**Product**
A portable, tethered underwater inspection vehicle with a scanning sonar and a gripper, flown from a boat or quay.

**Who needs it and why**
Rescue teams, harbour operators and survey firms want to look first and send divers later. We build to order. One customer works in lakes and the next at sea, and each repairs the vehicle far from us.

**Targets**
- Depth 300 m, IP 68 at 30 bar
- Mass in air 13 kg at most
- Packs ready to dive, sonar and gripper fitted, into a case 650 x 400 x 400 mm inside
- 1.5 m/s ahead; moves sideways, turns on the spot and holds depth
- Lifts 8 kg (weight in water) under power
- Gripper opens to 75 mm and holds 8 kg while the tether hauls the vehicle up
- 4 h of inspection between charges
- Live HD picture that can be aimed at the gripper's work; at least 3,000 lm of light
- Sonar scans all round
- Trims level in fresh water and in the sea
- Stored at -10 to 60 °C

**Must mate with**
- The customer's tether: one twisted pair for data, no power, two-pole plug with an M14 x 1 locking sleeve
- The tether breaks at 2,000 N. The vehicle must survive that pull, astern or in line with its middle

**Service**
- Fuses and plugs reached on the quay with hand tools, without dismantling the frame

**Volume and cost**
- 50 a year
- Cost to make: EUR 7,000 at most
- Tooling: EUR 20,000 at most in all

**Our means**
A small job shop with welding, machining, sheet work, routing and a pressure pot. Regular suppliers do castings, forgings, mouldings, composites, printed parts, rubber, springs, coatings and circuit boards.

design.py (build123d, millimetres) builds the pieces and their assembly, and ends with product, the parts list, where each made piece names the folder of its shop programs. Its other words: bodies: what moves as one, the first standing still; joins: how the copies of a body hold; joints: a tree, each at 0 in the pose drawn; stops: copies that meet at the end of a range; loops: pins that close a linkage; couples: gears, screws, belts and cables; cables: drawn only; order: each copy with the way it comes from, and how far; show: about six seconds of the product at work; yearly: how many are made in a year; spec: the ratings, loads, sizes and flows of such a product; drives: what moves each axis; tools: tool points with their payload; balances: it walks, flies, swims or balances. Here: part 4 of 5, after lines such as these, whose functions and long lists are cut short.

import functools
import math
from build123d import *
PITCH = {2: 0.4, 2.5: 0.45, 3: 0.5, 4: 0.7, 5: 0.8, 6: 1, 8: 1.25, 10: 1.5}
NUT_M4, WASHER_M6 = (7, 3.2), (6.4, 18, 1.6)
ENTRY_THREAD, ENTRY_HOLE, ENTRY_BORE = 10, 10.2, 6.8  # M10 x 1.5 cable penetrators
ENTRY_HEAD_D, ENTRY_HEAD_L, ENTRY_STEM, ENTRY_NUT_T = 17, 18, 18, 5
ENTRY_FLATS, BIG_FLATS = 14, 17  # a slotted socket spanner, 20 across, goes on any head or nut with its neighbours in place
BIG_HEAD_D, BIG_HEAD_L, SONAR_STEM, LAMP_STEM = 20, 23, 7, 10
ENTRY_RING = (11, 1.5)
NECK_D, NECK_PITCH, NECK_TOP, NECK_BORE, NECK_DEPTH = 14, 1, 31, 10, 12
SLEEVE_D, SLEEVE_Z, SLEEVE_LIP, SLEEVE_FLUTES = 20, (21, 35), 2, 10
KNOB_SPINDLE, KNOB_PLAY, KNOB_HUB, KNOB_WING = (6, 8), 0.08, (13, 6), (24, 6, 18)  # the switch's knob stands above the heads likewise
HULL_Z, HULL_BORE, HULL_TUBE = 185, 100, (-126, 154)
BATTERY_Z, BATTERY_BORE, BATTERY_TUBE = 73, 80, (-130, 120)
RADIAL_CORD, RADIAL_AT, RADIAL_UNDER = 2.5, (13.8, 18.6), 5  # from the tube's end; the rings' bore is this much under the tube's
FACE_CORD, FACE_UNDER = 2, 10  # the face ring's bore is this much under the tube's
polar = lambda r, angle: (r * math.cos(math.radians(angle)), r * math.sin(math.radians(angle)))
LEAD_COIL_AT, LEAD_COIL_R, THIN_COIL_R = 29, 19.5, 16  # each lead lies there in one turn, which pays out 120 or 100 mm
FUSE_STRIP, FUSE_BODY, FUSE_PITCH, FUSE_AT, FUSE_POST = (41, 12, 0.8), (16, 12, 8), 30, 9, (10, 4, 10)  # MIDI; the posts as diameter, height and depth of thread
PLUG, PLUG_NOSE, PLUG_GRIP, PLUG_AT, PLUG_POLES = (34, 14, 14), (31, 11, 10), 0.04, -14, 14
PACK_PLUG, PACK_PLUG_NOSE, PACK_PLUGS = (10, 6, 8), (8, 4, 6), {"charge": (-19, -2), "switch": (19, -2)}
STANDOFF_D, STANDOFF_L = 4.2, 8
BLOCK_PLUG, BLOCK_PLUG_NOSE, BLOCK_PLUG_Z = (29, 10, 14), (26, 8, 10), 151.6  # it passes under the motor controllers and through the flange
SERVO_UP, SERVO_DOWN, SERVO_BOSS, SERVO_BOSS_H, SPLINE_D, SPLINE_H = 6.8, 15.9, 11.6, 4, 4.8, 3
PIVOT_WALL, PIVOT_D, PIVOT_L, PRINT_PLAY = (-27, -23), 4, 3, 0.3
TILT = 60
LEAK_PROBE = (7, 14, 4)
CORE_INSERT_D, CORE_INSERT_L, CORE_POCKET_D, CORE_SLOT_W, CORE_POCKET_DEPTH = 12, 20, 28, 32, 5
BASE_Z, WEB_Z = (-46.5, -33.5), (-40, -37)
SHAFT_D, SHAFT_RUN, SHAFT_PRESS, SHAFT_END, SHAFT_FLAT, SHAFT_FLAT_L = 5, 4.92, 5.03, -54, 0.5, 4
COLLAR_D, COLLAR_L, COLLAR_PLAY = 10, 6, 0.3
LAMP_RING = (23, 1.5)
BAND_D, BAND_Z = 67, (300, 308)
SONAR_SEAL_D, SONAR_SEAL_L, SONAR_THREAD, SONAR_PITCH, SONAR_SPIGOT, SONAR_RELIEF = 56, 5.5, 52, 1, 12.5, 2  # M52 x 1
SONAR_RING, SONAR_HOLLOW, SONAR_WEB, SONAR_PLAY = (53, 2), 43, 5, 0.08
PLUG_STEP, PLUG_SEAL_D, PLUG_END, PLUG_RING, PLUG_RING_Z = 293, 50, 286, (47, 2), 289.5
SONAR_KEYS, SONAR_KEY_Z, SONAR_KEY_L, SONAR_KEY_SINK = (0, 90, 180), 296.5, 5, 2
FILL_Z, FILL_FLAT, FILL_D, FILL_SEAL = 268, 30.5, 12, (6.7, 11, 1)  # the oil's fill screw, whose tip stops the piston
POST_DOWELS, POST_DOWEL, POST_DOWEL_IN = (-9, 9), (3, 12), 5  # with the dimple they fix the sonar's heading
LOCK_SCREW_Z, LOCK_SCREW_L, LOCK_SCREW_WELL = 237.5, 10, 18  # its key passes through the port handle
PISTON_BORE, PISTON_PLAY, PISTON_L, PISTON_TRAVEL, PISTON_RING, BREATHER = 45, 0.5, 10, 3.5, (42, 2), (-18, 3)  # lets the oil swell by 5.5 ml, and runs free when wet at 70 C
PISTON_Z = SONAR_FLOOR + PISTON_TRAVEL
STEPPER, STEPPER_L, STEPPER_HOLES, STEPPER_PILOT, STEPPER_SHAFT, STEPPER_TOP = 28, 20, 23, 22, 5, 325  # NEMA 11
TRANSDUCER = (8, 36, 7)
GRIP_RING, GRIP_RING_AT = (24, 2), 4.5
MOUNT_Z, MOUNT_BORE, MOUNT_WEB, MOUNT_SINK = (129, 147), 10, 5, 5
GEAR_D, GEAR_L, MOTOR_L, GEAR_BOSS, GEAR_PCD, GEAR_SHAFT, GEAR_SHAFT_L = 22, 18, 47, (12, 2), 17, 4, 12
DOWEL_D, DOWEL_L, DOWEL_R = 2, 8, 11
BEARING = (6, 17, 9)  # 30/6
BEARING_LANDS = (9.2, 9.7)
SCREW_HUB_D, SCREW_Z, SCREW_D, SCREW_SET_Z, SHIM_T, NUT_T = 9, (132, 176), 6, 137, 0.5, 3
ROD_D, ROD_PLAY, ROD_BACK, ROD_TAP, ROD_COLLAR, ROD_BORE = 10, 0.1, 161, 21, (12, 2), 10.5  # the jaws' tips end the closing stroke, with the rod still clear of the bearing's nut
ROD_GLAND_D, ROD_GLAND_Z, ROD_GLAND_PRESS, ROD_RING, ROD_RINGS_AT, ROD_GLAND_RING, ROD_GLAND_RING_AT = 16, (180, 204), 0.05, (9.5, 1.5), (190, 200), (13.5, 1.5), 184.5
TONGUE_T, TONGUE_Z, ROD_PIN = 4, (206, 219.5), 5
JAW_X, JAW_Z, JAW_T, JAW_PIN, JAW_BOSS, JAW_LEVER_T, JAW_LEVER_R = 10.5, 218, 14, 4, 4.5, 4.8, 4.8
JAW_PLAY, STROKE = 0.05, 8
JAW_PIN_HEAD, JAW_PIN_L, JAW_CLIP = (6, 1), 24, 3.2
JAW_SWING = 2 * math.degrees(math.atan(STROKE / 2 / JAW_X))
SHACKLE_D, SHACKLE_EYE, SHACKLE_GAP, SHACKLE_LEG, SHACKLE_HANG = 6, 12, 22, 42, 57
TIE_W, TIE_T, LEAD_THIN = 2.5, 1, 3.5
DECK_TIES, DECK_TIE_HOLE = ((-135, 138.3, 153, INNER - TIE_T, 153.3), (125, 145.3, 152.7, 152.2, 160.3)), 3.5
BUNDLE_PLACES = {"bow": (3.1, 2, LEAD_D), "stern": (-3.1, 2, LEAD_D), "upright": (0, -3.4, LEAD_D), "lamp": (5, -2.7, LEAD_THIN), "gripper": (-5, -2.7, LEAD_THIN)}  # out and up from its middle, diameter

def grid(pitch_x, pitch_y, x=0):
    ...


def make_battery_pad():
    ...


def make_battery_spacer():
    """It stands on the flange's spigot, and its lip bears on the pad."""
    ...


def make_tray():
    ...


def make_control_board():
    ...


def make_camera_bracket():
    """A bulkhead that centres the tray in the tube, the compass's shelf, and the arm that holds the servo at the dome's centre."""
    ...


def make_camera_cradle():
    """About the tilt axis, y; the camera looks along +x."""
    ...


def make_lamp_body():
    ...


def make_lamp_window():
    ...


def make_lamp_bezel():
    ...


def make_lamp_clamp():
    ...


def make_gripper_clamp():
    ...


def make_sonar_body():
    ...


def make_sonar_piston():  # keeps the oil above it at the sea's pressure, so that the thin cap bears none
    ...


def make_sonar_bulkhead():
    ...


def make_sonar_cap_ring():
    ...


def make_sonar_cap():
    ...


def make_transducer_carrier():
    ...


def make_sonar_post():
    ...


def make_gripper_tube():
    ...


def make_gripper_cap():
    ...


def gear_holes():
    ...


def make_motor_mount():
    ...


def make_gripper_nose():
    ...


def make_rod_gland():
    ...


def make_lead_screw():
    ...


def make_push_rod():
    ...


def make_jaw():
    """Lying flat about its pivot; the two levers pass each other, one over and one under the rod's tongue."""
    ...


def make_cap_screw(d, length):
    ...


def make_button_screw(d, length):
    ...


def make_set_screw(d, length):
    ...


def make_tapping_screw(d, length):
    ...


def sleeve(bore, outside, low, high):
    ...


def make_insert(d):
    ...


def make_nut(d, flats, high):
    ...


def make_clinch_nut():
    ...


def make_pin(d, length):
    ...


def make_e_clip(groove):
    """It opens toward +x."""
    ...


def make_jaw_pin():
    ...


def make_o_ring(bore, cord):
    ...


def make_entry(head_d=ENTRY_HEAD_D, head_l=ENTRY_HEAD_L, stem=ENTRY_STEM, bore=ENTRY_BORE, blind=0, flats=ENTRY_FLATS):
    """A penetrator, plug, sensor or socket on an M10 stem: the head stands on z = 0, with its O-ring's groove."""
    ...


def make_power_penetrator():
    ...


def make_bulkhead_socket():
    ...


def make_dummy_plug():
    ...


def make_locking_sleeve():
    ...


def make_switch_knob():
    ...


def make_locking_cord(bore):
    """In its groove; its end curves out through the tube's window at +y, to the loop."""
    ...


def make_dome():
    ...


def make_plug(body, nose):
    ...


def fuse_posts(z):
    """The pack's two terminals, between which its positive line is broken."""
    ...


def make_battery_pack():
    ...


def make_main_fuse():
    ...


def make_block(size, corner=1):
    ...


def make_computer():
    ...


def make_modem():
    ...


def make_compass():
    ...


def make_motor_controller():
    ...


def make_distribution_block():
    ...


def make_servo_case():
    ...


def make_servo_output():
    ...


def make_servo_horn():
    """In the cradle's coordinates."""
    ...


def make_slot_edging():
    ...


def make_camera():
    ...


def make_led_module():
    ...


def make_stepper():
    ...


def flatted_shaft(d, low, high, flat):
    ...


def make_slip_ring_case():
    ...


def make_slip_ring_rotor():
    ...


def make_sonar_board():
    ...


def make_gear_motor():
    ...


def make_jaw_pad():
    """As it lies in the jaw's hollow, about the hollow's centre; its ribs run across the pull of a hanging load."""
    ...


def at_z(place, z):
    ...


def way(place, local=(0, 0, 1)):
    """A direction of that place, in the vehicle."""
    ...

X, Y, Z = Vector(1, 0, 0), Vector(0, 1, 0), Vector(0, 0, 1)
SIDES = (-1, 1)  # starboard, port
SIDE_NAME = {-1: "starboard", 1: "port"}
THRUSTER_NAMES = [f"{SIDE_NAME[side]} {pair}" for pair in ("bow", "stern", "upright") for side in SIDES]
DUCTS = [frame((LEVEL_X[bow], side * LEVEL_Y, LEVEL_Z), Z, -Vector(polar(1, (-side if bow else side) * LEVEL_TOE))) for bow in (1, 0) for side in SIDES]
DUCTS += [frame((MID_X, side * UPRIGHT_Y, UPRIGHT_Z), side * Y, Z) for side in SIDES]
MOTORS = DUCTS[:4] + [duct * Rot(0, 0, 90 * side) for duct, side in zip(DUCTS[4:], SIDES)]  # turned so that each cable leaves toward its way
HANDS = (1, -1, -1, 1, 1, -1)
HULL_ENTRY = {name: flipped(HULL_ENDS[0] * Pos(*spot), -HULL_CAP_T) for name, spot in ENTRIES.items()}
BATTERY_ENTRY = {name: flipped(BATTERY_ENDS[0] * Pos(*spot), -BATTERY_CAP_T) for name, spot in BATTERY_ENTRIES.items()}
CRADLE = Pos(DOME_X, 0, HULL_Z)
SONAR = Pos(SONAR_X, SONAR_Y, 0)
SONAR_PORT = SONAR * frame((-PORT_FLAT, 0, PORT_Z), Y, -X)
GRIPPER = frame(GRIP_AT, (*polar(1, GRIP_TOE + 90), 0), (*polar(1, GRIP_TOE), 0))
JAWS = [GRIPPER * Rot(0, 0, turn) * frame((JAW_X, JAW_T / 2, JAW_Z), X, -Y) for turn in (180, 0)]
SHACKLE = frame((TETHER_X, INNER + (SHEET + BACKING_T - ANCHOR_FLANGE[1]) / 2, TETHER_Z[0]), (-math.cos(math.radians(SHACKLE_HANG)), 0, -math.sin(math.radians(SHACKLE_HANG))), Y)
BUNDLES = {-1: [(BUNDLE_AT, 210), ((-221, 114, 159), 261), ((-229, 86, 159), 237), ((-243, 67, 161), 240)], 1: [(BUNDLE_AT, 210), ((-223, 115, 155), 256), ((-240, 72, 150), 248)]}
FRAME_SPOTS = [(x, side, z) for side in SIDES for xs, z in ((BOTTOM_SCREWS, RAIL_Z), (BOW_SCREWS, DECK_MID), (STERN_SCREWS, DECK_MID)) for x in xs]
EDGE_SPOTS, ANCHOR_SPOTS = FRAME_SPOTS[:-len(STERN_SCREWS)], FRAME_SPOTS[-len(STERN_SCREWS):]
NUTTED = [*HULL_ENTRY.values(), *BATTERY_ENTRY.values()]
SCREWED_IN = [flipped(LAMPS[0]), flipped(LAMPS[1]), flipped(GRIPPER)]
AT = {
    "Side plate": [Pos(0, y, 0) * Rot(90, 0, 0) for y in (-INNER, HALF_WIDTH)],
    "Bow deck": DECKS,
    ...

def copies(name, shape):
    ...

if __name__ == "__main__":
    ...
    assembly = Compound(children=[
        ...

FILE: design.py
        *copies("Battery face ring", make_o_ring(BATTERY_BORE - FACE_UNDER, FACE_CORD)),  # Battery face ring
        *copies("Electronics cord", make_locking_cord(HULL_BORE)),  # Electronics cord
        *copies("Battery cord", make_locking_cord(BATTERY_BORE)),  # Battery cord
        *copies("Dome", make_dome()),  # Dome
        *copies("Electronics cap screw", make_cap_screw(3, 16)),  # Electronics cap screw
        *copies("Battery cap screw", make_cap_screw(3, 14)),  # Battery cap screw
        *copies("Penetrator", make_entry()),  # Penetrator
        *copies("Power penetrator", make_power_penetrator()),  # Power penetrator
        *copies("Vent plug", make_entry(blind=3, bore=4)),  # Vent plug
        *copies("Depth sensor", make_entry(ENTRY_HEAD_D, ENTRY_HEAD_L + 2, blind=4, bore=5)),  # Depth sensor
        *copies("Tether socket", make_bulkhead_socket()),  # Tether socket
        *copies("Power switch", make_entry(blind=KNOB_SPINDLE[1], bore=KNOB_SPINDLE[0])),  # Power switch
        *copies("Switch knob", make_switch_knob()),  # Switch knob
        *copies("Charging socket", make_bulkhead_socket()),  # Charging socket
        *copies("Dummy plug", make_dummy_plug()),  # Dummy plug
        *copies("Locking sleeve", make_locking_sleeve()),  # Locking sleeve
        *copies("Gripper penetrator", make_entry(ENTRY_HEAD_D, ENTRY_HEAD_L - 2, ENTRY_STEM, LEAD_THIN + 0.5)),  # Gripper penetrator
        *copies("Lamp penetrator", make_entry(ENTRY_HEAD_D, ENTRY_HEAD_L - 2, LAMP_STEM, LEAD_THIN + 0.5)),  # Lamp penetrator
        *copies("Sonar penetrator", make_entry(BIG_HEAD_D, BIG_HEAD_L, SONAR_STEM, 5.5, flats=BIG_FLATS)),  # Sonar penetrator
        *copies("Entry ring", make_o_ring(*ENTRY_RING)),  # Entry ring
        *copies("Entry nut", make_nut(ENTRY_THREAD, 14, ENTRY_NUT_T)),  # Entry nut
        *copies("Battery pack", make_battery_pack()),  # Battery pack
        *copies("Battery pad", make_battery_pad()),  # Battery pad
        *copies("Main fuse", make_main_fuse()),  # Main fuse
        *copies("Fuse screw", make_button_screw(5, 8)),  # Fuse screw
        *copies("Battery plug", make_plug(PLUG, PLUG_NOSE)),  # Battery plug
        *copies("Pack plug", make_plug(PACK_PLUG, PACK_PLUG_NOSE)),  # Pack plug
        *copies("Battery spacer", make_battery_spacer()),  # Battery spacer
        *copies("Tray", make_tray()),  # Tray
        *copies("Tray screw", make_button_screw(3, 8)),  # Tray screw
        *copies("Slot edging", make_slot_edging()),  # Slot edging
        *copies("Control standoff", sleeve(3, STANDOFF_D, 0, STANDOFF_L)),  # Control standoff
        *copies("Module standoff", sleeve(2.5, STANDOFF_D, 0, STANDOFF_L)),  # Module standoff
        *copies("Control screw", make_button_screw(3, 6)),  # Control screw
        *copies("Module screw", make_button_screw(2.5, 6)),  # Module screw
        *copies("Control board", make_control_board()),  # Control board
        *copies("Computer", make_computer()),  # Computer
        *copies("Modem", make_modem()),  # Modem
        *copies("Motor controller", make_motor_controller()),  # Motor controller
        *copies("Distribution block", make_distribution_block()),  # Distribution block
        *copies("Block plug", make_plug(BLOCK_PLUG, BLOCK_PLUG_NOSE)),  # Block plug
        *copies("Block nut", make_clinch_nut()),  # Block nut
        *copies("Block screw", make_button_screw(3, 8)),  # Block screw
        *copies("Camera bracket", make_camera_bracket()),  # Camera bracket
        *copies("Bracket insert", make_insert(3)),  # Bracket insert
        *copies("Bracket screw", make_button_screw(3, 8)),  # Bracket screw
        *copies("Leak probe", make_block(LEAK_PROBE)),  # Leak probe
        *copies("Compass", make_compass()),  # Compass
        *copies("Compass screw", make_tapping_screw(2.2, 6.5)),  # Compass screw
        *copies("Servo case", make_servo_case()),  # Servo case
        *copies("Servo output", make_servo_output()),  # Servo output
        *copies("Servo screw", make_tapping_screw(2.2, 9.5)),  # Servo screw
        *copies("Camera cradle", make_camera_cradle()),  # Camera cradle
        *copies("Spline screw", make_cap_screw(2, 6)),  # Spline screw
        *copies("Servo horn", make_servo_horn()),  # Servo horn
        *copies("Camera", make_camera()),  # Camera
        *copies("Camera screw", make_tapping_screw(2.2, 6.5)),  # Camera screw
        *copies("Lamp body", make_lamp_body()),  # Lamp body
        *copies("LED module", make_led_module()),  # LED module
        *copies("Lamp ring", make_o_ring(*LAMP_RING)),  # Lamp ring
        *copies("Lamp window", make_lamp_window()),  # Lamp window
        *copies("Lamp bezel", make_lamp_bezel()),  # Lamp bezel
        *copies("Bezel screw", make_cap_screw(2.5, 10)),  # Bezel screw
        *copies("Lamp clamp", make_lamp_clamp()),  # Lamp clamp
        *copies("Gripper clamp", make_gripper_clamp()),  # Gripper clamp
        *copies("Clamp insert", make_insert(4)),  # Clamp insert
        *copies("Clamp foot screw", make_button_screw(4, 16)),  # Clamp foot screw
        *copies("Pinch screw", make_cap_screw(4, 20)),  # Pinch screw
        *copies("Pinch nut", make_nut(4, *NUT_M4)),  # Pinch nut
        *copies("Sonar post", make_sonar_post()),  # Sonar post
        *copies("Post dowel", make_pin(*POST_DOWEL)),  # Post dowel
        *copies("Post washer", sleeve(*WASHER_M6[:2], 0, WASHER_M6[2])),  # Post washer
        *copies("Post screw", make_button_screw(6, 25)),  # Post screw
        *copies("Sonar body", make_sonar_body()),  # Sonar body
        *copies("Sonar lock screw", make_set_screw(5, LOCK_SCREW_L)),  # Sonar lock screw
        *copies("Sonar piston", make_sonar_piston()),  # Sonar piston
        *copies("Piston ring", make_o_ring(*PISTON_RING)),  # Piston ring
        *copies("Sonar board", make_sonar_board()),  # Sonar board
        *copies("Sonar bulkhead", make_sonar_bulkhead()),  # Sonar bulkhead
        *copies("Sonar ring", make_o_ring(*SONAR_RING)),  # Sonar ring
        *copies("Sonar body ring", make_o_ring(*PLUG_RING)),  # Sonar body ring
        *copies("Bulkhead screw", make_set_screw(3, SONAR_KEY_L)),  # Bulkhead screw
        *copies("Fill seal", sleeve(*FILL_SEAL[:2], 0, FILL_SEAL[2])),  # Fill seal
        *copies("Fill screw", make_button_screw(6, 12)),  # Fill screw
        *copies("Sonar cap", make_sonar_cap()),  # Sonar cap
        *copies("Sonar cap ring", make_sonar_cap_ring()),  # Sonar cap ring
        *copies("Sonar motor", make_stepper()),  # Sonar motor
        *copies("Sonar motor shaft", flatted_shaft(STEPPER_SHAFT, 2 - STEPPER_L, STEPPER_TOP - BAND_Z[0], 8)),  # Sonar motor shaft
        *copies("Sonar motor screw", make_cap_screw(2.5, 8)),  # Sonar motor screw
        *copies("Slip ring case", make_slip_ring_case()),  # Slip ring case
        *copies("Slip ring rotor", make_slip_ring_rotor()),  # Slip ring rotor
        *copies("Transducer carrier", make_transducer_carrier()),  # Transducer carrier
        *copies("Carrier screw", make_set_screw(3, 4)),  # Carrier screw
        *copies("Transducer", make_block(TRANSDUCER)),  # Transducer
        *copies("Gripper tube", make_gripper_tube()),  # Gripper tube
        *copies("Gripper cap", make_gripper_cap()),  # Gripper cap
        *copies("Gripper nose", make_gripper_nose()),  # Gripper nose
        *copies("Gripper ring", make_o_ring(*GRIP_RING)),  # Gripper ring
        *copies("Gripper screw", make_cap_screw(2.5, 12)),  # Gripper screw
        *copies("Motor mount", make_motor_mount()),  # Motor mount
        *copies("Mount pin", make_pin(DOWEL_D, DOWEL_L)),  # Mount pin
        *copies("Gear motor", make_gear_motor()),  # Gear motor
        *copies("Gear motor shaft", flatted_shaft(GEAR_SHAFT, -4, GEAR_SHAFT_L, 8)),  # Gear motor shaft
        *copies("Gear motor screw", make_cap_screw(2.5, 8)),  # Gear motor screw
        *copies("Lead screw", make_lead_screw()),  # Lead screw
        *copies("Hub screw", make_set_screw(3, 3)),  # Hub screw
        *copies("Bearing inner ring", sleeve(BEARING[0], BEARING_LANDS[0], 0, BEARING[2])),  # Bearing inner ring
        *copies("Bearing outer ring", sleeve(BEARING_LANDS[1], BEARING[1], 0, BEARING[2])),  # Bearing outer ring
        *copies("Bearing shim", sleeve(SCREW_D + 0.1, SCREW_HUB_D, 0, SHIM_T)),  # Bearing shim
        *copies("Bearing nut", make_nut(SCREW_D, 10, NUT_T)),  # Bearing nut
        *copies("Push rod", make_push_rod()),  # Push rod
        *copies("Rod gland", make_rod_gland()),  # Rod gland
        *copies("Gland ring", make_o_ring(*ROD_GLAND_RING)),  # Gland ring
        *copies("Rod ring", make_o_ring(*ROD_RING)),  # Rod ring
        *copies("Rod pin", make_pin(ROD_PIN, JAW_T)),  # Rod pin
        *copies("Jaw", make_jaw()),  # Jaw
        *copies("Jaw pad", make_jaw_pad()),  # Jaw pad
        *copies("Jaw pin", make_jaw_pin()),  # Jaw pin
        *copies("Jaw clip", make_e_clip(JAW_CLIP)),  # Jaw clip
    ])


# ================================================================ pieces
def made(folder, material, finish, **more):
    return {"folder": folder, "material": material, "finish": finish, **more}


def standard(name):
    return {"bought": name, "material": "stainless steel 316", "finish": "stainless steel"}


def o_ring(bore, cord):
    return {"bought": f"ORING {bore:g}x{cord:g}", "material": "rubber NBR"}


def unit(name, material, finish, grams, **more):
    return {"bought": name, "material": material, "finish": finish, "grams": grams, **more}


def thread(male, d, start, end, pitch=None):
    return {"male": male, "d": d, "pitch": pitch or PITCH[d], "from": list(start), "to": list(end)}


def stem(length):
    return [thread(True, ENTRY_THREAD, (0, 0, 0), (0, 0, -length))]


def neck_thread(male):
    return thread(male, NECK_D, (0, 0, ENTRY_HEAD_L + 2 if male else SLEEVE_Z[0]), (0, 0, NECK_TOP if male else SLEEVE_Z[1] - SLEEVE_LIP), NECK_PITCH)


def sonar_thread(male):
    return thread(male, SONAR_THREAD, (0, 0, BAND_Z[1] + SONAR_SEAL_L + (SONAR_RELIEF if male else 0.3)), (0, 0, BAND_Z[1] + SONAR_SPIGOT), SONAR_PITCH)


SPLINE_TOP = SERVO_UP + SERVO_BOSS_H + SPLINE_H
SHACKLE_NAME = "long D shackle 6 mm, 22 wide, A4, breaks at 12 kN"
SWITCH_NAME = "sealed rotary switch M10 with wing knob and detents, 24 V 5 A, rated 950 m"
THRUSTER_MOTOR_NAME = "frameless brushless outrunner motor 36 x 30, stator 28 x 20, 9 slots, 12 magnets, epoxy-coated for use in water, 24 V, 250 rpm/V, 0.3 ohm, 18 A"
SERVO_NAME = "hobby servo micro 13 g, metal gears, 0.18 N m"
STEPPER_NAME = "NEMA 11 stepper motor 28 x 20, 0.03 N m, 0.5 A, with absolute encoder"
SLIP_RING_NAME = "through-bore slip ring 22 x 5, 2 ways"
GEAR_MOTOR_NAME = "planetary gear motor 22 mm, coreless, 36 to 1, 24 V 0.58 A, 200 rpm, 0.44 N m"
BEARING_NAME = "double-row angular contact ball bearing 30/6-2Z, 6 x 17 x 9, static rating 1400 N"

PIECES = {
    "Side plate": made("side_plate", "HDPE", "black plastic"),
    "Bow deck": made("bow_deck", "HDPE", "black plastic"),
    "Stern deck": made("stern_deck", "HDPE", "black plastic"),
    "Bottom panel": made("bottom_panel", "HDPE", "black plastic"),
    "Upper saddle": made("upper_saddle", "HDPE", "black plastic"),
    "Lower saddle": made("lower_saddle", "HDPE", "black plastic"),
    "Edge insert": {"bought": "INSERT M5x8"},
    "Frame screw": standard("ISO7380 M5x20"),
    "Saddle insert": {"bought": "INSERT M5x8"},
    "Saddle screw": standard("ISO7380 M5x20"),
    "Deck dowel": standard("ISO2338 4x16"),
    "Deck screw": standard("ISO7380 M5x20"),
    "Upper strap": made("upper_strap", "stainless steel 316", "stainless steel"),
    "Lower strap": made("lower_strap", "stainless steel 316", "stainless steel"),
    "Upper liner": unit("self-adhesive ribbed EPDM strip 16 x 3 x 342, 40 Shore A", "rubber EPDM", "black rubber", 14),
    "Lower liner": unit("self-adhesive ribbed EPDM strip 16 x 3 x 280, 40 Shore A", "rubber EPDM", "black rubber", 12),
    "Upper strap screw": standard("ISO7380 M5x20"),
    "Lower strap screw": standard("ISO7380 M5x10"),
    "Ballast plate": made("ballast_plate", "stainless steel 316", "stainless steel"),
    "Ballast insert": {"bought": "INSERT M5x8"},
    "Ballast screw": standard("ISO10642 M5x16"),
    "Backing plate": made("backing_plate", "aluminium 6061-T6", "black anodised"),
    "Barrel nut": made("barrel_nut", "aluminium 6061-T6", "black anodised"),
    "Anchor screw": standard("ISO7380 M5x50"),
    "Anchor bush": made("anchor_bush", "acetal (POM)", "black plastic"),
    "Shackle bow": unit(SHACKLE_NAME, "stainless steel 316", "stainless steel", 30, threads=[thread(False, SHACKLE_D, (0, 0, -SHACKLE_GAP / 2), (0, 0, -SHACKLE_GAP / 2 - SHACKLE_D))]),
    "Shackle pin": unit("shackle pin M6 x 34, A4", "stainless steel 316", "stainless steel", 9, threads=[thread(True, SHACKLE_D, (0, 0, -SHACKLE_GAP / 2), (0, 0, -SHACKLE_GAP / 2 - SHACKLE_D))]),
    "Rail tie": unit("cable tie 2.5 x 100, nylon, 80 N", "PA6", "black plastic", 0.3, flexible=True),
    "Handle tie": unit("cable tie 2.5 x 100, nylon, 80 N", "PA6", "black plastic", 0.3, flexible=True),
    "Stern cable tie": unit("cable tie 2.5 x 100, nylon, 80 N", "PA6", "black plastic", 0.3, flexible=True),
    "Bow cable tie": unit("cable tie 2.5 x 100, nylon, 80 N", "PA6", "black plastic", 0.3, flexible=True),
    "Cable clip": unit("nylon P-clip 3.5 mm, 8 wide, M3, black", "PA6", "black plastic", 0.35, flexible=True),
    "Clip screw": standard("TAPPING 2.9x9.5"),
    "Loom tie": unit("releasable cable tie 4.8 x 200, nylon, 220 N", "PA6", "black plastic", 0.9, flexible=True),
    "Post tie": unit("releasable cable tie 4.8 x 200, nylon, 220 N", "PA6", "black plastic", 0.9, flexible=True),
    "Quarter tie": unit("releasable cable tie 4.8 x 200, nylon, 220 N", "PA6", "black plastic", 0.9, flexible=True),
    "Bundle tie": unit("cable tie 2.5 x 100, nylon, 80 N", "PA6", "black plastic", 0.3, flexible=True),
    "Float skin": made("float_skin", "ASA", "#f7ec4f plastic"),
    "Float core": made("float_core", "foam", "#d9c9a0 plastic"),  # cross-linked PVC foam of 250 kg/m3, which crushes at 50 bar
    "Float insert": unit("bond-in insert M5, 12 x 20, A4", "stainless steel 316", "stainless steel", 14, threads=[thread(False, 5, (0, 0, 0), (0, 0, CORE_INSERT_L))]),
    "Float screw": standard("ISO7380 M5x25"),
    "Duct": made("duct", "PC", "black plastic"),
    "Pad insert": {"bought": "INSERT M3x5"},
    "Pad screw": standard("ISO7380 M3x16"),
    "Arm screw": standard("TAPPING 2.9x9.5"),
    "Motor base": made("motor_base", "PA12", "black plastic"),
    "Bush": unit("flanged plain bush 5 x 7 x 5, flange 11, plastic, for use under water (takes up 0.1 %)", "PPS with solid lubricant", "dark grey plastic", 0.26),
    "Stator": unit(THRUSTER_MOTOR_NAME, "copper on silicon steel", "dark green paint", 80),
    "Magnet ring": unit(THRUSTER_MOTOR_NAME, "stainless steel 430 and NdFeB", "dark grey paint", 56),
    "Rotor hub": made("rotor_hub", "aluminium 6061-T6", "black anodised"),
    "Rotor shaft": made("rotor_shaft", "stainless steel 316", "stainless steel"),
    "Shaft clip": standard("DIN6799 4"),
    "Shaft collar": unit("shaft collar DIN 705 A 5, A4", "stainless steel 316", "stainless steel", 2.6, threads=[thread(False, 3, (-SHAFT_D / 2, 0, COLLAR_L / 2), (-COLLAR_D / 2, 0, COLLAR_L / 2))]),
    "Collar screw": standard("ISO4026 M3x3"),
    "Right propeller": made("right_propeller", "PA12", "#1c4f86 plastic"),
    "Left propeller": made("left_propeller", "PA12", "#1c4f86 plastic"),
    "Propeller screw": standard("ISO7380 M3x6"),
    "Nose cone": made("nose_cone", "PA12", "black plastic"),
    "Nose screw": standard("TAPPING 2.9x13"),
    "Electronics tube": made("electronics_tube", "aluminium 6061-T6", "black anodised"),
    "Battery tube": made("battery_tube", "aluminium 6061-T6", "black anodised"),
    "Electronics flange": made("electronics_flange", "aluminium 6061-T6", "black anodised"),
    "Battery flange": made("battery_flange", "aluminium 6061-T6", "black anodised"),
    "Entry cap": made("entry_cap", "aluminium 6061-T6", "black anodised"),
    "Dome ring": made("dome_ring", "aluminium 6061-T6", "black anodised"),
    "Battery entry cap": made("battery_entry_cap", "aluminium 6061-T6", "black anodised"),
    "Battery blank cap": made("battery_blank_cap", "aluminium 6061-T6", "black anodised"),
    "Flange pin": unit("slotted spring pin ISO 8752 3 x 8, stainless", "stainless spring steel 301", "stainless steel", 0.27, flexible=True),
    "Electronics radial ring": o_ring(HULL_BORE - RADIAL_UNDER, RADIAL_CORD),
    "Battery radial ring": o_ring(BATTERY_BORE - RADIAL_UNDER, RADIAL_CORD),
    "Electronics face ring": o_ring(HULL_BORE - FACE_UNDER, FACE_CORD),
    "Battery face ring": o_ring(BATTERY_BORE - FACE_UNDER, FACE_CORD),
    "Electronics cord": unit("nylon locking cord 2.5 x 305 with pull loop", "PA6", "white plastic", 2, flexible=True),
    "Battery cord": unit("nylon locking cord 2.5 x 245 with pull loop", "PA6", "white plastic", 1.9, flexible=True),
    "Dome": unit("optical acrylic dome 94 x 5, flange 100, rated 500 m", "acrylic", "clear", 96),
    "Electronics cap screw": standard("ISO4762 M3x16"),
    "Battery cap screw": standard("ISO4762 M3x14"),
    "Penetrator": unit("cable penetrator M10 x 18, potted, rated 950 m", "aluminium 7075", "black anodised", 11, threads=stem(ENTRY_STEM)),
    "Power penetrator": unit("cable penetrator M10 x 18 with compression seal for 8 mm cable, rated 950 m", "aluminium 7075", "black anodised", 10, threads=stem(ENTRY_STEM)),
    "Vent plug": unit("pressure relief valve M10, opens outward at 0.8 bar, with vent and vacuum test port, rated 950 m", "aluminium 7075", "black anodised", 13, threads=stem(ENTRY_STEM)),
    "Depth sensor": unit("pressure and temperature sensor 30 bar, I2C, 3.3 V, potted in an M10 bolt", "aluminium 7075", "#d81e1e paint", 17, threads=stem(ENTRY_STEM)),
    "Tether socket": unit("subsea bulkhead socket M10, long body, 2 poles, keyed", "aluminium 7075", "#e9e4d0 anodised", 15, threads=[*stem(ENTRY_STEM), neck_thread(True)]),
    "Power switch": unit(SWITCH_NAME, "aluminium 7075", "#d81e1e paint", 15, threads=stem(ENTRY_STEM)),
    "Switch knob": unit(SWITCH_NAME, "aluminium 7075", "#d81e1e paint", 10),
    "Charging socket": unit("subsea bulkhead socket M10, long body, 2 poles, keyed, 10 A, sealed when open", "aluminium 7075", "black anodised", 15, threads=[*stem(ENTRY_STEM), neck_thread(True)]),
    "Dummy plug": unit("dummy plug for a subsea bulkhead socket, rated 950 m", "aluminium 7075", "#c9a45a anodised", 4.5),
    "Locking sleeve": unit("locking sleeve M14 x 1 for a subsea connector, fluted", "acetal (POM)", "black plastic", 3, threads=[neck_thread(False)]),
    "Gripper penetrator": unit("cable penetrator M10 x 18 for 3.5 mm cable, potted, rated 950 m", "aluminium 7075", "#35b4e8 paint", 11, threads=stem(ENTRY_STEM)),
    "Lamp penetrator": unit("cable penetrator M10 x 10, potted, rated 950 m", "aluminium 7075", "#35b4e8 paint", 10, threads=stem(LAMP_STEM)),
    "Sonar penetrator": unit("cable penetrator M10 x 7, head 20, potted, rated 950 m", "aluminium 7075", "#f03c46 paint", 18, threads=stem(SONAR_STEM)),
    "Entry ring": o_ring(*ENTRY_RING),
    "Entry nut": unit("penetrator nut M10, 14 across flats", "aluminium 7075", "#d81e1e paint", 1.3, threads=[thread(False, ENTRY_THREAD, (0, 0, 0), (0, 0, ENTRY_NUT_T))]),
    "Battery pack": unit("lithium-ion battery pack 6S3P 21.6 V 13.5 Ah, 120 A, with protection and balancing board, thermistor, enable and charging sockets, M5 fuse terminals, 150 A socket and pull tab",
                         "cells in PVC sleeve", "#2a6fd0 plastic", 1360, threads=[thread(False, 5, *ends) for ends in zip(fuse_posts(-FUSE_POST[1]), fuse_posts(FUSE_POST[2] - FUSE_POST[1]))]),
    "Battery pad": made("battery_pad", "foam", "dark grey foam"),  # soft polyethylene foam
    "Main fuse": unit("MIDI bolt-down fuse 100 A 32 V, holes 30 apart", "copper in PA6", "#2a6fd0 plastic", 4),
    "Fuse screw": standard("ISO7380 M5x8"),
    "Battery plug": unit("anti-spark battery plug, 2 poles of 8 mm, keyed, 150 A", "brass in PA6", "black plastic", 20),
    "Pack plug": unit("battery lead connector, 2 poles of 2 mm, keyed, 60 V DC 15 A", "brass in PA6", "#f0c020 plastic", 1.2),
    "Battery spacer": made("battery_spacer", "PA12", "black plastic"),
    "Tray": made("tray", "aluminium 5052-H32", "aluminium"),
    "Tray screw": standard("ISO7380 M3x8"),
    "Slot edging": unit("rubber grommet strip for 2 mm sheet, 150 long", "rubber EPDM", "black rubber", 0.7),
    "Control standoff": standard("STANDOFF M3x8"),
    "Module standoff": standard("STANDOFF M2.5x8"),
    "Control screw": standard("ISO7380 M3x6"),
    "Module screw": standard("ISO7380 M2.5x6"),
    "Control board": made("control_board", "FR4", "green"),
    "Computer": unit("single-board computer 65 x 56, 5 V 5 W, with Ethernet and camera sockets", "FR4", "#1f7a3c plastic", 38),
    "Modem": unit("power-line Ethernet modem module, 100 Mbit/s, 7 to 28 V 2.5 W", "FR4", "#1d4e9e plastic", 22),
    "Motor controller": unit("brushless speed controller 26 V 35 A, reversing, with heat sink", "aluminium and FR4", "#2a6fd0 paint", 16),
    "Distribution block": unit("fused power distribution block, 2 poles, 150 A, with keyed socket, current sensor and mini blade fuses 6 x 20 A and 1 x 7.5 A", "brass in PA6", "#b02a20 plastic", 95),
    "Block plug": unit("battery lead connector, 2 poles of 6.5 mm, keyed, 60 V DC 120 A", "brass in PA6", "black plastic", 14),
    "Block nut": standard("CLINCH M3"),
    "Block screw": standard("ISO7380 M3x8"),
    "Camera bracket": made("camera_bracket", "PA12", "black plastic"),
    "Bracket insert": {"bought": "INSERT M3x5"},
    "Bracket screw": standard("ISO7380 M3x8"),
    "Leak probe": unit("leak probe with sponge tip, 3.3 V", "FR4", "#3b82d6 plastic", 1),
    "Compass": unit("attitude sensor and compass module BNO055, 20 x 27, I2C, 3.3 V", "FR4", "#1d4e9e plastic", 3),
    "Compass screw": standard("TAPPING 2.2x6.5"),
    "Servo case": unit(SERVO_NAME, "pa6, glass-filled", "#2b3fa0 plastic", 12.7),
    "Servo output": unit(SERVO_NAME, "brass", "brass", 0.7, threads=[thread(False, 2, (0, 0, SPLINE_TOP), (0, 0, SPLINE_TOP - SPLINE_H - 1))]),
    "Servo screw": standard("TAPPING 2.2x9.5"),
    "Camera cradle": made("camera_cradle", "PA12", "black plastic"),
    "Spline screw": standard("ISO4762 M2x6"),
    "Servo horn": unit("servo horn, single arm, 21 teeth", "PA6", "white plastic", 0.2),
    "Camera": unit("low-light camera module 1080p, 32 x 32, M12 lens, 5 V 1 W", "FR4 and glass", "black plastic", 17),
    "Camera screw": standard("TAPPING 2.2x6.5"),
    "Lamp body": made("lamp_body", "aluminium 6061-T6", "black anodised"),
    "LED module": unit("LED lamp module 2000 lm 15 W, wide angle, with 24 V driver that dims when hot, on a 16 mm aluminium board", "aluminium", "#fff6c8 plastic", 4),
    "Lamp ring": o_ring(*LAMP_RING),
    "Lamp window": made("lamp_window", "acrylic", "clear"),
    "Lamp bezel": made("lamp_bezel", "stainless steel 316", "stainless steel"),
    "Bezel screw": standard("ISO4762 M2.5x10"),
    "Lamp clamp": made("lamp_clamp", "PA12", "black plastic"),
    "Gripper clamp": made("gripper_clamp", "PA12", "black plastic"),
    "Clamp insert": {"bought": "INSERT M4x6"},
    "Clamp foot screw": standard("ISO7380 M4x16"),
    "Pinch screw": standard("ISO4762 M4x20"),
    "Pinch nut": standard("ISO4032 M4"),
    "Sonar post": made("sonar_post", "aluminium 6061-T6", "black anodised"),
    "Post dowel": standard("ISO2338 3x12"),
    "Post washer": unit("large washer 6.4 x 18 x 1.6, A4", "stainless steel 316", "stainless steel", 2.8),
    "Post screw": standard("ISO7380 M6x25"),
    "Sonar body": made("sonar_body", "aluminium 6061-T6", "black anodised"),
    "Sonar lock screw": standard("ISO4026 M5x10"),
    "Sonar piston": made("sonar_piston", "acetal (POM)", "white plastic"),
    "Piston ring": o_ring(*PISTON_RING),
    "Sonar board": unit("sonar transceiver and stepper driver board, round 40, 24 V 5 W, RS-485, keyed socket, for use in oil to 30 bar", "FR4", "#1f7a3c plastic", 12),
    "Sonar bulkhead": made("sonar_bulkhead", "aluminium 6061-T6", "#4fa3d8 anodised", threads=[sonar_thread(True)]),
    "Sonar ring": o_ring(*SONAR_RING),
    "Sonar body ring": o_ring(*PLUG_RING),
    "Bulkhead screw": standard("ISO4026 M3x5"),
    "Fill seal": unit("bonded seal M6, 6.7 x 11 x 1, nitrile, 400 bar", "stainless steel 316", "stainless steel", 0.4),
    "Fill screw": standard("ISO7380 M6x12"),
    "Sonar cap": made("sonar_cap", "TPU", "black plastic"),  # cast polyurethane of 55 Shore D
    "Sonar cap ring": made("sonar_cap_ring", "aluminium 6061-T6", "black anodised", threads=[sonar_thread(False)]),
    "Sonar motor": unit(STEPPER_NAME, "laminated steel", "black paint", 72, threads=[thread(False, 2.5, (x, y, 0), (x, y, -4)) for x, y in grid(STEPPER_HOLES, STEPPER_HOLES)]),
    "Sonar motor shaft": unit(STEPPER_NAME, "stainless steel 303", "ground steel", 6),
    "Sonar motor screw": standard("ISO4762 M2.5x8"),
    "Slip ring case": unit(SLIP_RING_NAME, "PA6", "black plastic", 6),
    "Slip ring rotor": unit(SLIP_RING_NAME, "brass", "brass", 4),
    "Transducer carrier": made("transducer_carrier", "aluminium 6061-T6", "aluminium"),
    "Carrier screw": standard("ISO4026 M3x4"),
    "Transducer": unit("sonar transducer 750 kHz, fan beam 3 x 15 degrees", "piezo ceramic in polyurethane", "#c9822b plastic", 14),
    "Gripper tube": made("gripper_tube", "aluminium 6061-T6", "black anodised"),
    "Gripper cap": made("gripper_cap", "aluminium 6061-T6", "black anodised"),
    "Gripper nose": made("gripper_nose", "aluminium 6061-T6", "black anodised"),
    "Gripper ring": o_ring(*GRIP_RING),
    "Gripper screw": standard("ISO4762 M2.5x12"),
    "Motor mount": made("motor_mount", "aluminium 6061-T6", "aluminium"),
    "Mount pin": standard("ISO2338 2x8"),
    "Gear motor": unit(GEAR_MOTOR_NAME, "steel and zinc", "steel", 110, threads=[thread(False, 2.5, (x, y, 0), (x, y, -4)) for x, y in gear_holes()]),
    "Gear motor shaft": unit(GEAR_MOTOR_NAME, "steel C45", "steel", 2),
    "Gear motor screw": standard("ISO4762 M2.5x8"),
    "Lead screw": made("lead_screw", "phosphor bronze", "bronze", threads=[thread(True, SCREW_D, (0, 0, MOUNT_Z[1] + BEARING[2]), (0, 0, SCREW_Z[1]))]),
    "Hub screw": standard("ISO4026 M3x3"),
    "Bearing inner ring": unit(BEARING_NAME, "bearing steel 100Cr6", "ground steel", 2.5),
    "Bearing outer ring": unit(BEARING_NAME, "bearing steel 100Cr6", "ground steel", 7.5),
    "Bearing shim": unit("shim ring 6 x 9 x 0.5", "stainless steel 304", "stainless steel", 0.14),
    "Bearing nut": standard("ISO4035 M6"),
    "Push rod": made("push_rod", "stainless steel 316", "stainless steel", threads=[thread(False, SCREW_D, (0, 0, ROD_BACK), (0, 0, ROD_BACK + ROD_TAP - 3))]),
    "Rod gland": made("rod_gland", "acetal (POM)", "black plastic"),
    "Gland ring": o_ring(*ROD_GLAND_RING),
    "Rod ring": o_ring(*ROD_RING),
    "Rod pin": standard("ISO2338 5x14"),
    "Jaw": made("jaw", "aluminium 6061-T6", "black anodised"),
    "Jaw pad": unit("ribbed nitrile rubber strip 14 x 2 x 47, 70 Shore A", "rubber NBR", "black rubber", 1.4),
    "Jaw pin": unit("clevis pin 4 x 24 with groove for an E-clip, A4", "stainless steel 316", "stainless steel", 2.6),
    "Jaw clip": standard("DIN6799 3.2"),
}


def named(piece, *numbers):
    """Copies of a piece by number; all of them if none is given."""
    return [f"{piece}-{n}" for n in numbers or range(1, len(AT[piece]) + 1)]


def share(piece, k, among):
    """The copies of a piece that belong to the k-th (from 0) of several like units."""
    each = len(AT[piece]) // among
    return named(piece)[k * each:(k + 1) * each]


def first(*pieces):
    return [f"{piece}-1" for piece in pieces]


def place_of(copy):
    piece, _, n = copy.rpartition("-")
    return AT[piece][int(n) - 1]


def prop_copy(k):
    return f"{'Right' if HANDS[k] > 0 else 'Left'} propeller-{HANDS[:k + 1].count(HANDS[k])}"


def listed(vector):
    return [round(v, 4) for v in vector]

# ================================================================ what moves
ROTORS = [f"{name} propeller" for name in THRUSTER_NAMES]
BODIES = {
    "frame": first("Bottom panel"),
    **{rotor: [prop_copy(k)] + [copy for piece in ("Magnet ring", "Rotor hub", "Rotor shaft", "Shaft clip", "Shaft collar", "Collar screw", "Propeller screw") for copy in share(piece, k, 6)] for k, rotor in enumerate(ROTORS)},
    "camera": first("Camera cradle", "Servo output", "Servo horn", "Spline screw", "Camera") + named("Camera screw"),
    "sonar head": first("Sonar motor shaft", "Slip ring rotor", "Transducer carrier", "Carrier screw", "Transducer"),
    "sonar piston": first("Sonar piston", "Piston ring"),
    "lead screw": first("Lead screw", "Gear motor shaft", "Hub screw", "Bearing inner ring", "Bearing shim", "Bearing nut"),
    "push rod": first("Push rod", "Rod pin"),
    "starboard jaw": named("Jaw", 1) + named("Jaw pad", 1),
    "port jaw": named("Jaw", 2) + named("Jaw pad", 2),
    "shackle": first("Shackle bow", "Shackle pin"),
    "switch knob": first("Switch knob"),
}


def joint(name, kind, moves, at, axis, **more):
    return {"name": name, "type": kind, "on": "frame", "moves": moves, "at": listed(at), "axis": listed(axis), **more}


PISTON_RISE = FILL_Z - 6 / 2 - PISTON_Z - PISTON_L
GRIP_TURNS = 360 * STROKE / PITCH[SCREW_D]
JOINTS = [
    *[joint(name, "hinge", rotor, at_z(duct, WEB_Z[1]).position, way(duct)) for name, rotor, duct in zip(THRUSTER_NAMES, ROTORS, DUCTS)],
    joint("camera tilt", "hinge", "camera", CRADLE.position, -Y, range=[-TILT, TILT]),
    joint("sonar scan", "hinge", "sonar head", at_z(SONAR, BAND_Z[0]).position, Z),
    joint("oil expansion", "slide", "sonar piston", at_z(SONAR, PISTON_Z).position, Z, range=[-PISTON_TRAVEL, PISTON_RISE], holds_by=first("Piston ring", "Sonar body")),
    joint("grip", "hinge", "lead screw", at_z(GRIPPER, MOUNT_Z[1]).position, -way(GRIPPER), range=[0, GRIP_TURNS]),
    joint("rod", "slide", "push rod", at_z(GRIPPER, ROD_RINGS_AT[0]).position, way(GRIPPER), range=[0, STROKE]),
    *[joint(f"{SIDE_NAME[side]} jaw", "hinge", f"{SIDE_NAME[side]} jaw", (GRIPPER * Pos(side * JAW_X, 0, JAW_Z)).position, side * Z, range=[0, round(JAW_SWING, 1)]) for side in SIDES],
    joint("shackle swing", "hinge", "shackle", SHACKLE.position, Y, slack=True),
    joint("power switch", "hinge", "switch knob", at_z(BATTERY_ENTRY["switch"], ENTRY_HEAD_L).position, -X, range=[0, 90], holds_by=first("Power switch", "Switch knob")),
]
LOOPS = [{"between": [f"{SIDE_NAME[side]} jaw", "push rod"], "type": "slot", "at": listed(at_z(GRIPPER, JAW_Z - STROKE / 2).position), "axis": listed(Z),
          "along": listed(way(jaw, (*polar(1, JAW_SWING / 2), 0)))} for side, jaw in zip(SIDES, JAWS)]
DRIVES = [
    *[{"joint": name, "by": [f"Stator-{k + 1}", f"Magnet ring-{k + 1}"], "rated": 0.49, "peak": 0.65, "speed": 3900 * 6} for k, name in enumerate(THRUSTER_NAMES)],
    {"joint": "camera tilt", "by": first("Servo case", "Servo output"), "rated": 0.06, "peak": 0.18, "speed": 600},
    {"joint": "sonar scan", "by": first("Sonar motor", "Sonar motor shaft"), "rated": 0.015, "peak": 0.03, "speed": 90},
    {"joint": "grip", "by": first("Gear motor", "Gear motor shaft"), "rated": 0.44, "peak": 0.48, "speed": 200 * 6},  # the peak is the bridge's current limit
]

# ================================================================ what is joined
EDGE_HOSTS = [host for k in (1, 2) for host in ("Bottom panel-1", f"Bow deck-{k}", f"Stern deck-{k}") for _ in range(2)][:len(EDGE_SPOTS)]
SADDLE_HOSTS = [host for host in named("Upper saddle") + named("Lower saddle") for _ in range(4)]
CLAMP_HOSTS = [host for host in named("Lamp clamp") for _ in range(2)] + first("Gripper clamp") * 4
FLANGES = named("Electronics flange") + named("Battery flange")


def each_in(piece, hosts, how):
    """Every copy of a piece joined to its host; the hosts share the copies evenly."""
    return [[copy, host, how] for k, host in enumerate(hosts) for copy in share(piece, k, len(hosts))]


# Every machine screw, nut and shackle pin has a nylon patch or locking compound in its thread, which is no join here
JOINS = [
    # the inserts are knurled and melted in
    *each_in("Edge insert", EDGE_HOSTS, "press"), *each_in("Saddle insert", SADDLE_HOSTS, "press"), *each_in("Ballast insert", first("Bottom panel"), "press"),
    *each_in("Pad insert", named("Duct"), "press"), *each_in("Clamp insert", CLAMP_HOSTS, "press"), *each_in("Bracket insert", first("Camera bracket"), "press"),
    # the bushes are sold 0.05 over their seat and close to size in it
    *each_in("Bush", named("Motor base"), "press"), *each_in("Stator", named("Motor base"), "glue"),
    *each_in("Rotor shaft", named("Rotor hub"), "press"), *each_in("Magnet ring", named("Rotor hub"), "glue"),
    *each_in("Flange pin", FLANGES, "press"), *each_in("Deck dowel", named("Upper saddle"), "press"), *each_in("Post dowel", first("Sonar post"), "press"),
    *each_in("Float insert", first("Float core"), "glue"), ["Float skin-1", "Float core-1", "glue"],
    # standoffs and nuts clinch themselves into the sheet
    *each_in("Control standoff", first("Tray"), "press"), *each_in("Module standoff", first("Tray"), "press"), *each_in("Block nut", first("Tray"), "press"),
    # the controllers sit on heat-conducting tape
    *each_in("Motor controller", first("Tray"), "glue"), ["Leak probe-1", "Camera bracket-1", "glue"],
    # the plugs are held by their sprung contacts and pulled by hand
    ["Battery plug-1", "Battery pack-1", "press"], *each_in("Pack plug", first("Battery pack"), "press"), ["Block plug-1", "Distribution block-1", "press"],
    *each_in("LED module", named("Lamp body"), "glue"), *each_in("Lamp body", named("Lamp clamp"), "clamp"), ["Gripper tube-1", "Gripper clamp-1", "clamp"],
    ["Sonar cap-1", "Sonar cap ring-1", "glue"], ["Sonar board-1", "Sonar motor-1", "glue"], ["Slip ring case-1", "Sonar bulkhead-1", "glue"], ["Slip ring rotor-1", "Sonar motor shaft-1", "glue"], ["Transducer-1", "Transducer carrier-1", "glue"],
    ["Mount pin-1", "Motor mount-1", "press"],  # m6 in H7, and shut in by the nose
    ["Rod pin-1", "Push rod-1", "press"], ["Rod gland-1", "Gripper nose-1", "press"], *each_in("Jaw pad", named("Jaw"), "glue"),
    ["Anchor bush-1", "Side plate-2", "press"], *each_in("Barrel nut", ["Stern deck-2"], "press"), *each_in("Rail tie", named("Side plate"), "tie"), *each_in("Handle tie", ["Side plate-2"], "tie"),
    *each_in("Stern cable tie", named("Stern deck"), "tie"), *each_in("Bow cable tie", named("Bow deck"), "tie"),
    *each_in("Post tie", first("Side plate"), "tie"), *each_in("Quarter tie", named("Side plate"), "tie"),
    *each_in("Upper liner", first("Electronics tube"), "glue"), *each_in("Upper liner", named("Upper strap"), "clamp"),
    *each_in("Lower liner", first("Battery tube"), "glue"), *each_in("Lower liner", named("Lower strap"), "clamp"),
]


# ================================================================ order of assembly
def put(what, toward=None, travel=40, **more):
    """One step: it comes from that direction."""
    step = {"put": [what] if isinstance(what, str) else what, **more}
    return {**step, "from": listed(toward), "travel": travel} if toward is not None else step


def drive_in(what, travel=30, sense=1):
    """Screws, inserts and pins, each along its own axis; those that come the same way go in one step."""
    ways = {}
    for copy in what:
        ways.setdefault(tuple(listed(sense * way(place_of(copy)))), []).append(copy)
    return [put(group, toward, travel) for toward, group in ways.items()]


def aside(name, steps):
    return {"group": name, "steps": steps}


def thruster_steps(k):
    tail, n = way(DUCTS[k]), k + 1
    rotor = [put(f"Rotor hub-{n}"), put(f"Rotor shaft-{n}", tail, 50), put(f"Shaft clip-{n}", -way(MOTORS[k], (1, 0, 0)), 10), put(f"Magnet ring-{n}", -tail, 50)]
    motor = [put(f"Motor base-{n}"), put(f"Stator-{n}", tail, 45), *drive_in(share("Bush", k, 6), 15), aside(f"rotor {n}", rotor), put(f"@rotor {n}", tail, 50),
             put(f"Shaft collar-{n}", -tail, 15), *drive_in([f"Collar screw-{n}"]), put(prop_copy(k), tail, 30), *drive_in(share("Propeller screw", k, 6), 15),
             put(f"Nose cone-{n}", -tail, 15), *drive_in(share("Nose screw", k, 6))]
    return aside(f"thruster {n}", [put(f"Duct-{n}"), *drive_in(share("Pad insert", k, 6), 10), aside(f"motor {n}", motor), put(f"@motor {n}", -tail, 40), *drive_in(share("Arm screw", k, 6), 15)])


def entry_steps(entries, toward):
    """Penetrators and their like: the O-ring goes on first, then the bolt goes in, then its nut."""
    steps = []
    for entry in entries:
        n = (NUTTED + SCREWED_IN + [SONAR_PORT]).index(place_of(entry)) + 1
        steps += [aside(f"entry {n}", [put([entry] + first("Switch knob") * (entry == "Power switch-1")), put(f"Entry ring-{n}", -toward, 25)]), put(f"@entry {n}", toward, 25)]
        steps += [put(f"Entry nut-{n}", -toward, 15)] * (n <= len(NUTTED))
    return steps


def flange_steps(kind, k):
    inward, flange_copy = X * (1 - 2 * k), f"{kind} flange-{k + 1}"
    return [put(flange_copy), *drive_in([f"Flange pin-{FLANGES.index(flange_copy) + 1}"], 15),
            *[put(ring, inward, 30) for ring in share(f"{kind} radial ring", k, 2)], put(f"{kind} face ring-{k + 1}", -inward, 10)]


def lamp_steps(k):
    n = k + 1
    return aside(f"lamp {n}", [put(f"Lamp body-{n}"), put(f"LED module-{n}", X), put(f"Lamp ring-{n}", X, 10), put(f"Lamp window-{n}", X, 10), put(f"Lamp bezel-{n}", X, 10),
                               *drive_in(share("Bezel screw", k, 2)), *entry_steps([f"Lamp penetrator-{n}"], -X),
                               aside(f"lamp clamp {n}", [put(f"Lamp clamp-{n}"), *drive_in(named("Clamp insert", 2 * n - 1, 2 * n) + [f"Pinch nut-{n}"])]), put(f"@lamp clamp {n}", -X, 70), *drive_in([f"Pinch screw-{n}"])])


def deck_steps(kind, k, thruster, extra=()):
    deck_copy = f"{kind} deck-{k + 1}"
    inserts = [copy for copy, host in zip(named("Edge insert"), EDGE_HOSTS) if host == deck_copy]
    return aside(deck_copy.lower(), [put(deck_copy), *drive_in(inserts), *extra, thruster_steps(thruster), put(f"@thruster {thruster + 1}", -Z), *drive_in(share("Pad screw", thruster, 6))])


def side_steps(k, extra=()):
    inboard = -SIDES[k] * Y
    return aside(f"side {k + 1}", [put(f"Side plate-{k + 1}"), *extra, thruster_steps(4 + k), put(f"@thruster {5 + k}", inboard), *drive_in(share("Pad screw", 4 + k, 6)),
                                   lamp_steps(k), put(f"@lamp {k + 1}", inboard), *drive_in(named("Clamp foot screw", 2 * k + 1, 2 * k + 2))])


def saddle_steps(saddle_copy):
    return aside(saddle_copy.lower(), [put(saddle_copy), *drive_in([copy for copy, host in zip(named("Saddle insert"), SADDLE_HOSTS) if host == saddle_copy])])


def bridge_steps(bow):
    """A saddle with its two decks and their thrusters: one stiff piece between the side plates."""
    kind, saddle_copy = ("Stern", "Bow")[bow], f"Upper saddle-{bow + 1}"
    steps = [saddle_steps(saddle_copy), put("@" + saddle_copy.lower()), put(share("Deck dowel", bow, 2), Z, 15)]
    for k in range(2):
        steps += [deck_steps(kind, k, k + 2 * (not bow), (POST_STEPS if bow else BARREL_STEPS) * k), put(f"@{kind.lower()} deck-{k + 1}", Z, 20), *drive_in([f"Deck screw-{2 * bow + k + 1}"])]
    return aside(f"{kind.lower()} bridge", steps)


CAMERA_STEPS = [put("Camera bracket-1"), *drive_in(named("Bracket insert"), 15), put("Leak probe-1", -X, 20), put(first("Servo case", "Servo output"), Y), *drive_in(named("Servo screw")),
                aside("cradle", [put("Camera cradle-1"), put("Servo horn-1", -Y, 6)]), put("@cradle", path=[[0, PIVOT_L, 0], [40, 0, 0]]), *drive_in(first("Spline screw")),
                put("Camera-1", X), *drive_in(named("Camera screw")), put("Compass-1", Z, 15), *drive_in(named("Compass screw"), 15)]
TRAY_STEPS = [put("Tray-1"), put(named("Control standoff") + named("Module standoff"), -Z, 15), put(named("Block nut"), Z, 15), put(named("Slot edging"), Z, 10),
              put(named("Motor controller"), -Z, 20), put("Distribution block-1", -Z, 20),
              *drive_in(named("Block screw")), put(first("Control board", "Computer", "Modem"), Z), *drive_in(named("Control screw") + named("Module screw"))]
# Both tubes are strapped down open at the stern, with no outside cable on them.
ELECTRONICS_STEPS = [
    put("Electronics tube-1"), put("Upper liner-1", -X, 100), put("Upper liner-2", X, 100),
    aside("bow end", [*flange_steps("Electronics", 1), put("Dome-1", X), put("Dome ring-1", X, 65), *drive_in(share("Electronics cap screw", 1, 2))]), put("@bow end", X), put("Electronics cord-2", in_place="threaded"),
    aside("chassis", [*flange_steps("Electronics", 0), aside("tray", TRAY_STEPS), put("@tray", X), *drive_in(named("Tray screw"), 12),
                      aside("camera head", CAMERA_STEPS), put("@camera head", X), *drive_in(named("Bracket screw"))]), put("@chassis", -X, 350)]
BATTERY_STEPS = [
    put("Battery tube-1"), put("Lower liner-1", -X, 70), put("Lower liner-2", X, 100),
    aside("battery bow end", [*flange_steps("Battery", 1), put("Battery blank cap-1", X), *drive_in(share("Battery cap screw", 1, 2))]), put("@battery bow end", X), put("Battery cord-2", in_place="threaded"),
    put("Battery pad-2", -X, 240)]
# The caps take their cables behind the stern; each plug's contacts pass the cap's hole and are then clipped into its body.
# The chassis is drawn 160 astern, which bares its sockets and fuses, is plugged to the cap's leads and is pushed home; unplugged, and with the cap off, it comes right out.
# The pack is plugged in at its tube's mouth, with the housing's end held 80 clear, and is pushed home; the leads are coiled into the bay as the end is closed.
CLOSING_STEPS = [
    aside("entries", [put("Entry cap-1"), *entry_steps(named("Penetrator")[::-1] + named("Power penetrator", 1, 2) + first("Vent plug", "Depth sensor", "Tether socket"), -X)]),
    put("Block plug-1", -X, 130), put("@entries", -X), *drive_in(share("Electronics cap screw", 0, 2)), put("Electronics cord-1", in_place="threaded"),
    aside("battery stern end", [*flange_steps("Battery", 0), aside("battery entries", [put("Battery entry cap-1"), *entry_steps(named("Power penetrator", 3, 4) + ["Vent plug-2", "Charging socket-1", "Power switch-1"], -X)]),
                                put("@battery entries", -X), *drive_in(share("Battery cap screw", 0, 2))]),
    aside("pack", [put("Battery pack-1"), put("Main fuse-1", -X, 60), *drive_in(named("Fuse screw"))]), put("@pack", -X, 240), put("Battery pad-1", -X, 90), put("Battery spacer-1", -X, 80),
    put(first("Battery plug") + named("Pack plug"), -X, 90), put("@battery stern end", -X, 100), put("Battery cord-1", in_place="threaded"),
    put(named("Dummy plug"), -X, 20), put(named("Locking sleeve"), -X, 30)]
# The penetrator goes in first; its lead reaches out of the body and is plugged into the board before the scanner is pushed in.
# The shut head is filled with castor oil under vacuum through the fill screw's hole, until the piston stands at its middle; the 120 ml of oil are no piece
SONAR_STEPS = [
    put("Sonar body-1"), aside("piston", [put("Sonar piston-1"), put("Piston ring-1", Z, 10)]), put("@piston", Z, 60), *entry_steps(first("Sonar penetrator"), -X),
    aside("scanner", [put("Sonar bulkhead-1"), put("Sonar body ring-1", -Z, 20), put("Sonar ring-1", Z, 20), put(first("Sonar motor", "Sonar motor shaft"), -Z, 45), *drive_in(named("Sonar motor screw")), put("Sonar board-1", -Z),
                      put(first("Slip ring case", "Slip ring rotor"), Z), put("Transducer carrier-1", Z), *drive_in(first("Carrier screw")), put("Transducer-1", Z)]),
    put("@scanner", Z), *drive_in(named("Bulkhead screw"), 10), aside("boot", [put("Sonar cap ring-1"), put("Sonar cap-1", Z, 20)]), put("@boot", Z), put("Fill seal-1", Y, 10), *drive_in(first("Fill screw"))]
AHEAD = way(GRIPPER)
GRIPPER_STEPS = [
    put("Gripper nose-1"), put("Gripper ring-2", -AHEAD),
    aside("gland", [put("Rod gland-1"), put("Gland ring-1", -AHEAD, 10), put("Rod ring-1", -AHEAD, 15), put("Rod ring-2", AHEAD, 15)]), put("@gland", AHEAD, 50), put("Push rod-1", -AHEAD, 80),
    *[step for k, side in enumerate(SIDES) for step in (aside(f"jaw {k + 1}", [put(f"Jaw-{k + 1}"), put(f"Jaw pad-{k + 1}", way(JAWS[k], (-1, 0, 0)), 15)]), put(f"@jaw {k + 1}", way(GRIPPER, (side, 0, 0)), 30))],
    put("Rod pin-1", Z, 25), put(named("Jaw pin"), Z), put(named("Jaw clip"), AHEAD, 10),
    aside("drive", [put("Motor mount-1"), put("Mount pin-1", AHEAD, 15), put(first("Gear motor", "Gear motor shaft"), -AHEAD), *drive_in(named("Gear motor screw")), put("Lead screw-1", AHEAD), *drive_in(first("Hub screw")),
                    put(first("Bearing inner ring", "Bearing outer ring"), AHEAD), put("Bearing shim-1", AHEAD), put("Bearing nut-1", AHEAD)]),
    put("@drive", -AHEAD), put("Gripper tube-1", -AHEAD, 115), *drive_in(share("Gripper screw", 1, 2), 50),
    aside("gripper end", [put("Gripper cap-1"), put("Gripper ring-1", AHEAD, 15), *entry_steps(first("Gripper penetrator"), -AHEAD)]), put("@gripper end", -AHEAD), *drive_in(share("Gripper screw", 0, 2)),
    aside("gripper clamp", [put("Gripper clamp-1"), *drive_in(named("Clamp insert", 5, 6, 7, 8) + ["Pinch nut-3"])]), put("@gripper clamp", -AHEAD, 125), *drive_in(["Pinch screw-3"])]
POST_STEPS = [aside("post", [put("Sonar post-1"), put(named("Post dowel"), -Z, 15)]), put("@post", Z), put("Post washer-1", -Z), *drive_in(first("Post screw"))]
BARREL_STEPS = [put(named("Barrel nut"), Z, 20)]
ORDER = [
    put("Bottom panel-1"), *drive_in([copy for copy, host in zip(named("Edge insert"), EDGE_HOSTS) if host == "Bottom panel-1"] + named("Ballast insert")),
    put(named("Ballast plate"), -Z, 20), *drive_in(named("Ballast screw")),
    *[step for copy in named("Lower saddle") for step in (saddle_steps(copy), put("@" + copy.lower(), Z))], *drive_in(named("Saddle screw")),
    aside("battery housing", BATTERY_STEPS), put("@battery housing", Z, 60), put(named("Lower strap"), Z, 70), *drive_in(named("Lower strap screw")),
    aside("gripper", GRIPPER_STEPS), put("@gripper", Z, 110), *drive_in(named("Clamp foot screw", 5, 6, 7, 8)), put(named("Cable clip"), Z, 15), *drive_in(named("Clip screw")),
    side_steps(1, [put("Anchor bush-1", -Y, 30), put("Backing plate-1", Y, 20), put("Shackle bow-1", way(SHACKLE, (1, 0, 0)), 50), put("Shackle pin-1", Y)]), put("@side 2", Y, 110), *drive_in(named("Frame screw", 7, 8)),
    bridge_steps(1), put("@bow bridge", Z, 200), *drive_in(named("Frame screw", 9, 10)), bridge_steps(0), put("@stern bridge", Z, 200), *drive_in(named("Anchor screw"), 60),
    side_steps(0), put("@side 1", -Y, 110), *drive_in(named("Frame screw")[:len(FRAME_SPOTS) // 2]),
    aside("electronics housing", ELECTRONICS_STEPS), put("@electronics housing", Z, 130), put(named("Upper strap"), Z, 70), *drive_in(named("Upper strap screw")),
    *CLOSING_STEPS, put([copy for kind in ("Rail", "Handle", "Stern cable", "Bow cable", "Loom", "Post", "Quarter", "Bundle") for copy in named(f"{kind} tie")], in_place="tied"),
    aside("float", [put("Float core-1"), put(named("Float insert"), -Z), put("Float skin-1", Z, 90)]), put("@float", Z, 90),
    *drive_in(named("Float screw"), 200),
    aside("sonar", SONAR_STEPS), put("@sonar", Z), *drive_in(first("Sonar lock screw"))]


# ================================================================ cables
def cable(d, points, finish="black rubber", bodies=()):
    """Through points, each a place or (place, direction); without a direction the cable runs on toward its neighbours."""
    spots = [Vector(point[0] if len(point) == 2 else point) for point in points]
    ways = [Vector(point[1]) if len(point) == 2 else (spots[k + 1] - spots[k]).normalized() + (spots[k] - spots[k - 1]).normalized() for k, point in enumerate(points)]
    on = ["frame"] * (len(points) - len(bodies)) + list(bodies)
    return {"d": d, "finish": finish, "through": [[body, listed(spot), listed(toward.normalized())] for body, spot, toward in zip(on, spots, ways)]}


def cores(lead, finishes):
    """Like cores side by side, across the vehicle."""
    shifted = lambda y: [[body, listed(Vector(spot) + y * Y), toward] for body, spot, toward in lead["through"]]
    return [{**lead, "finish": finish, "through": shifted((k - (len(finishes) - 1) / 2) * lead["d"])} for k, finish in enumerate(finishes)]


def along(place, z, sense=1, x=0):
    """A point on a place's axis, heading along it."""
    return (place * Pos(x, 0, z)).position, sense * way(place)


def to_side(side, points):
    """Points given for the port side, on either side."""
    flip = lambda v: (Vector(v).X, side * Vector(v).Y, Vector(v).Z)
    return [(flip(point[0]), flip(point[1])) if len(point) == 2 else flip(point) for point in points]


def swept(radius, *corners):
    """Straight runs from corner to corner, each corner turned in an arc of that radius."""
    spots = [Vector(corner) for corner in corners]
    runs = [(end - start).normalized() for start, end in zip(spots, spots[1:])]
    points = [(spots[0], runs[0])]
    for corner, before, after in zip(spots[1:], runs, runs[1:]):
        half = math.radians(before.get_angle(after)) / 2
        reach, inset = radius * math.tan(half), radius / math.cos(half) - radius
        points += [(corner - reach * before, before), (corner + inset * (after - before).normalized(), before + after), (corner + reach * after, after)]
    return points + [(spots[-1], runs[-1])]


def coiled(start, end, radius, shift):
    """Forward through the battery's bay in one full turn, over the top or (with a negative radius) underneath, which moves over sideways."""
    first_spot = Vector(BATTERY_TUBE[0] + LEAD_COIL_AT, start[0].Y, start[0].Z)
    turn = [(first_spot + Vector(abs(radius) * sin, shift * k / 8, radius * (1 - cos)), (abs(radius) * cos, shift / (2 * math.pi), radius * sin)) for k in range(9) for cos, sin in [polar(1, 45 * k)]]
    return [start, *turn, end]


def into(entry, straight=4):
    return [along(entry, ENTRY_HEAD_L + straight, -1), along(entry, -ENTRY_STEM, -1)]


def inside(entry, x=0):
    return along(entry, -ENTRY_STEM, -1, x)


def in_bundle(side, name):
    """A cable's points along its quarter's bundle."""
    out, up, _ = BUNDLE_PLACES[name]
    return to_side(side, [(Vector(spot) + Vector(polar(out, heading - 90)) + up * Z, polar(1, heading)) for spot, heading in BUNDLES[side]])


def stern_loop(side, name, lane):
    """From its lane under the deck, out along the bundle, round behind the float and into the entry cap."""
    entry, (out, up, _) = f"{SIDE_NAME[side]} {name}", BUNDLE_PLACES[name]
    gathered = to_side(side, [((DECK_TIES[0][0], *lane), -X), (Vector(GATHERED) + out * Y + up * Z, -X)])
    return [*gathered, *in_bundle(side, name), *BIGHTS[entry], *into(HULL_ENTRY[entry], 14)]
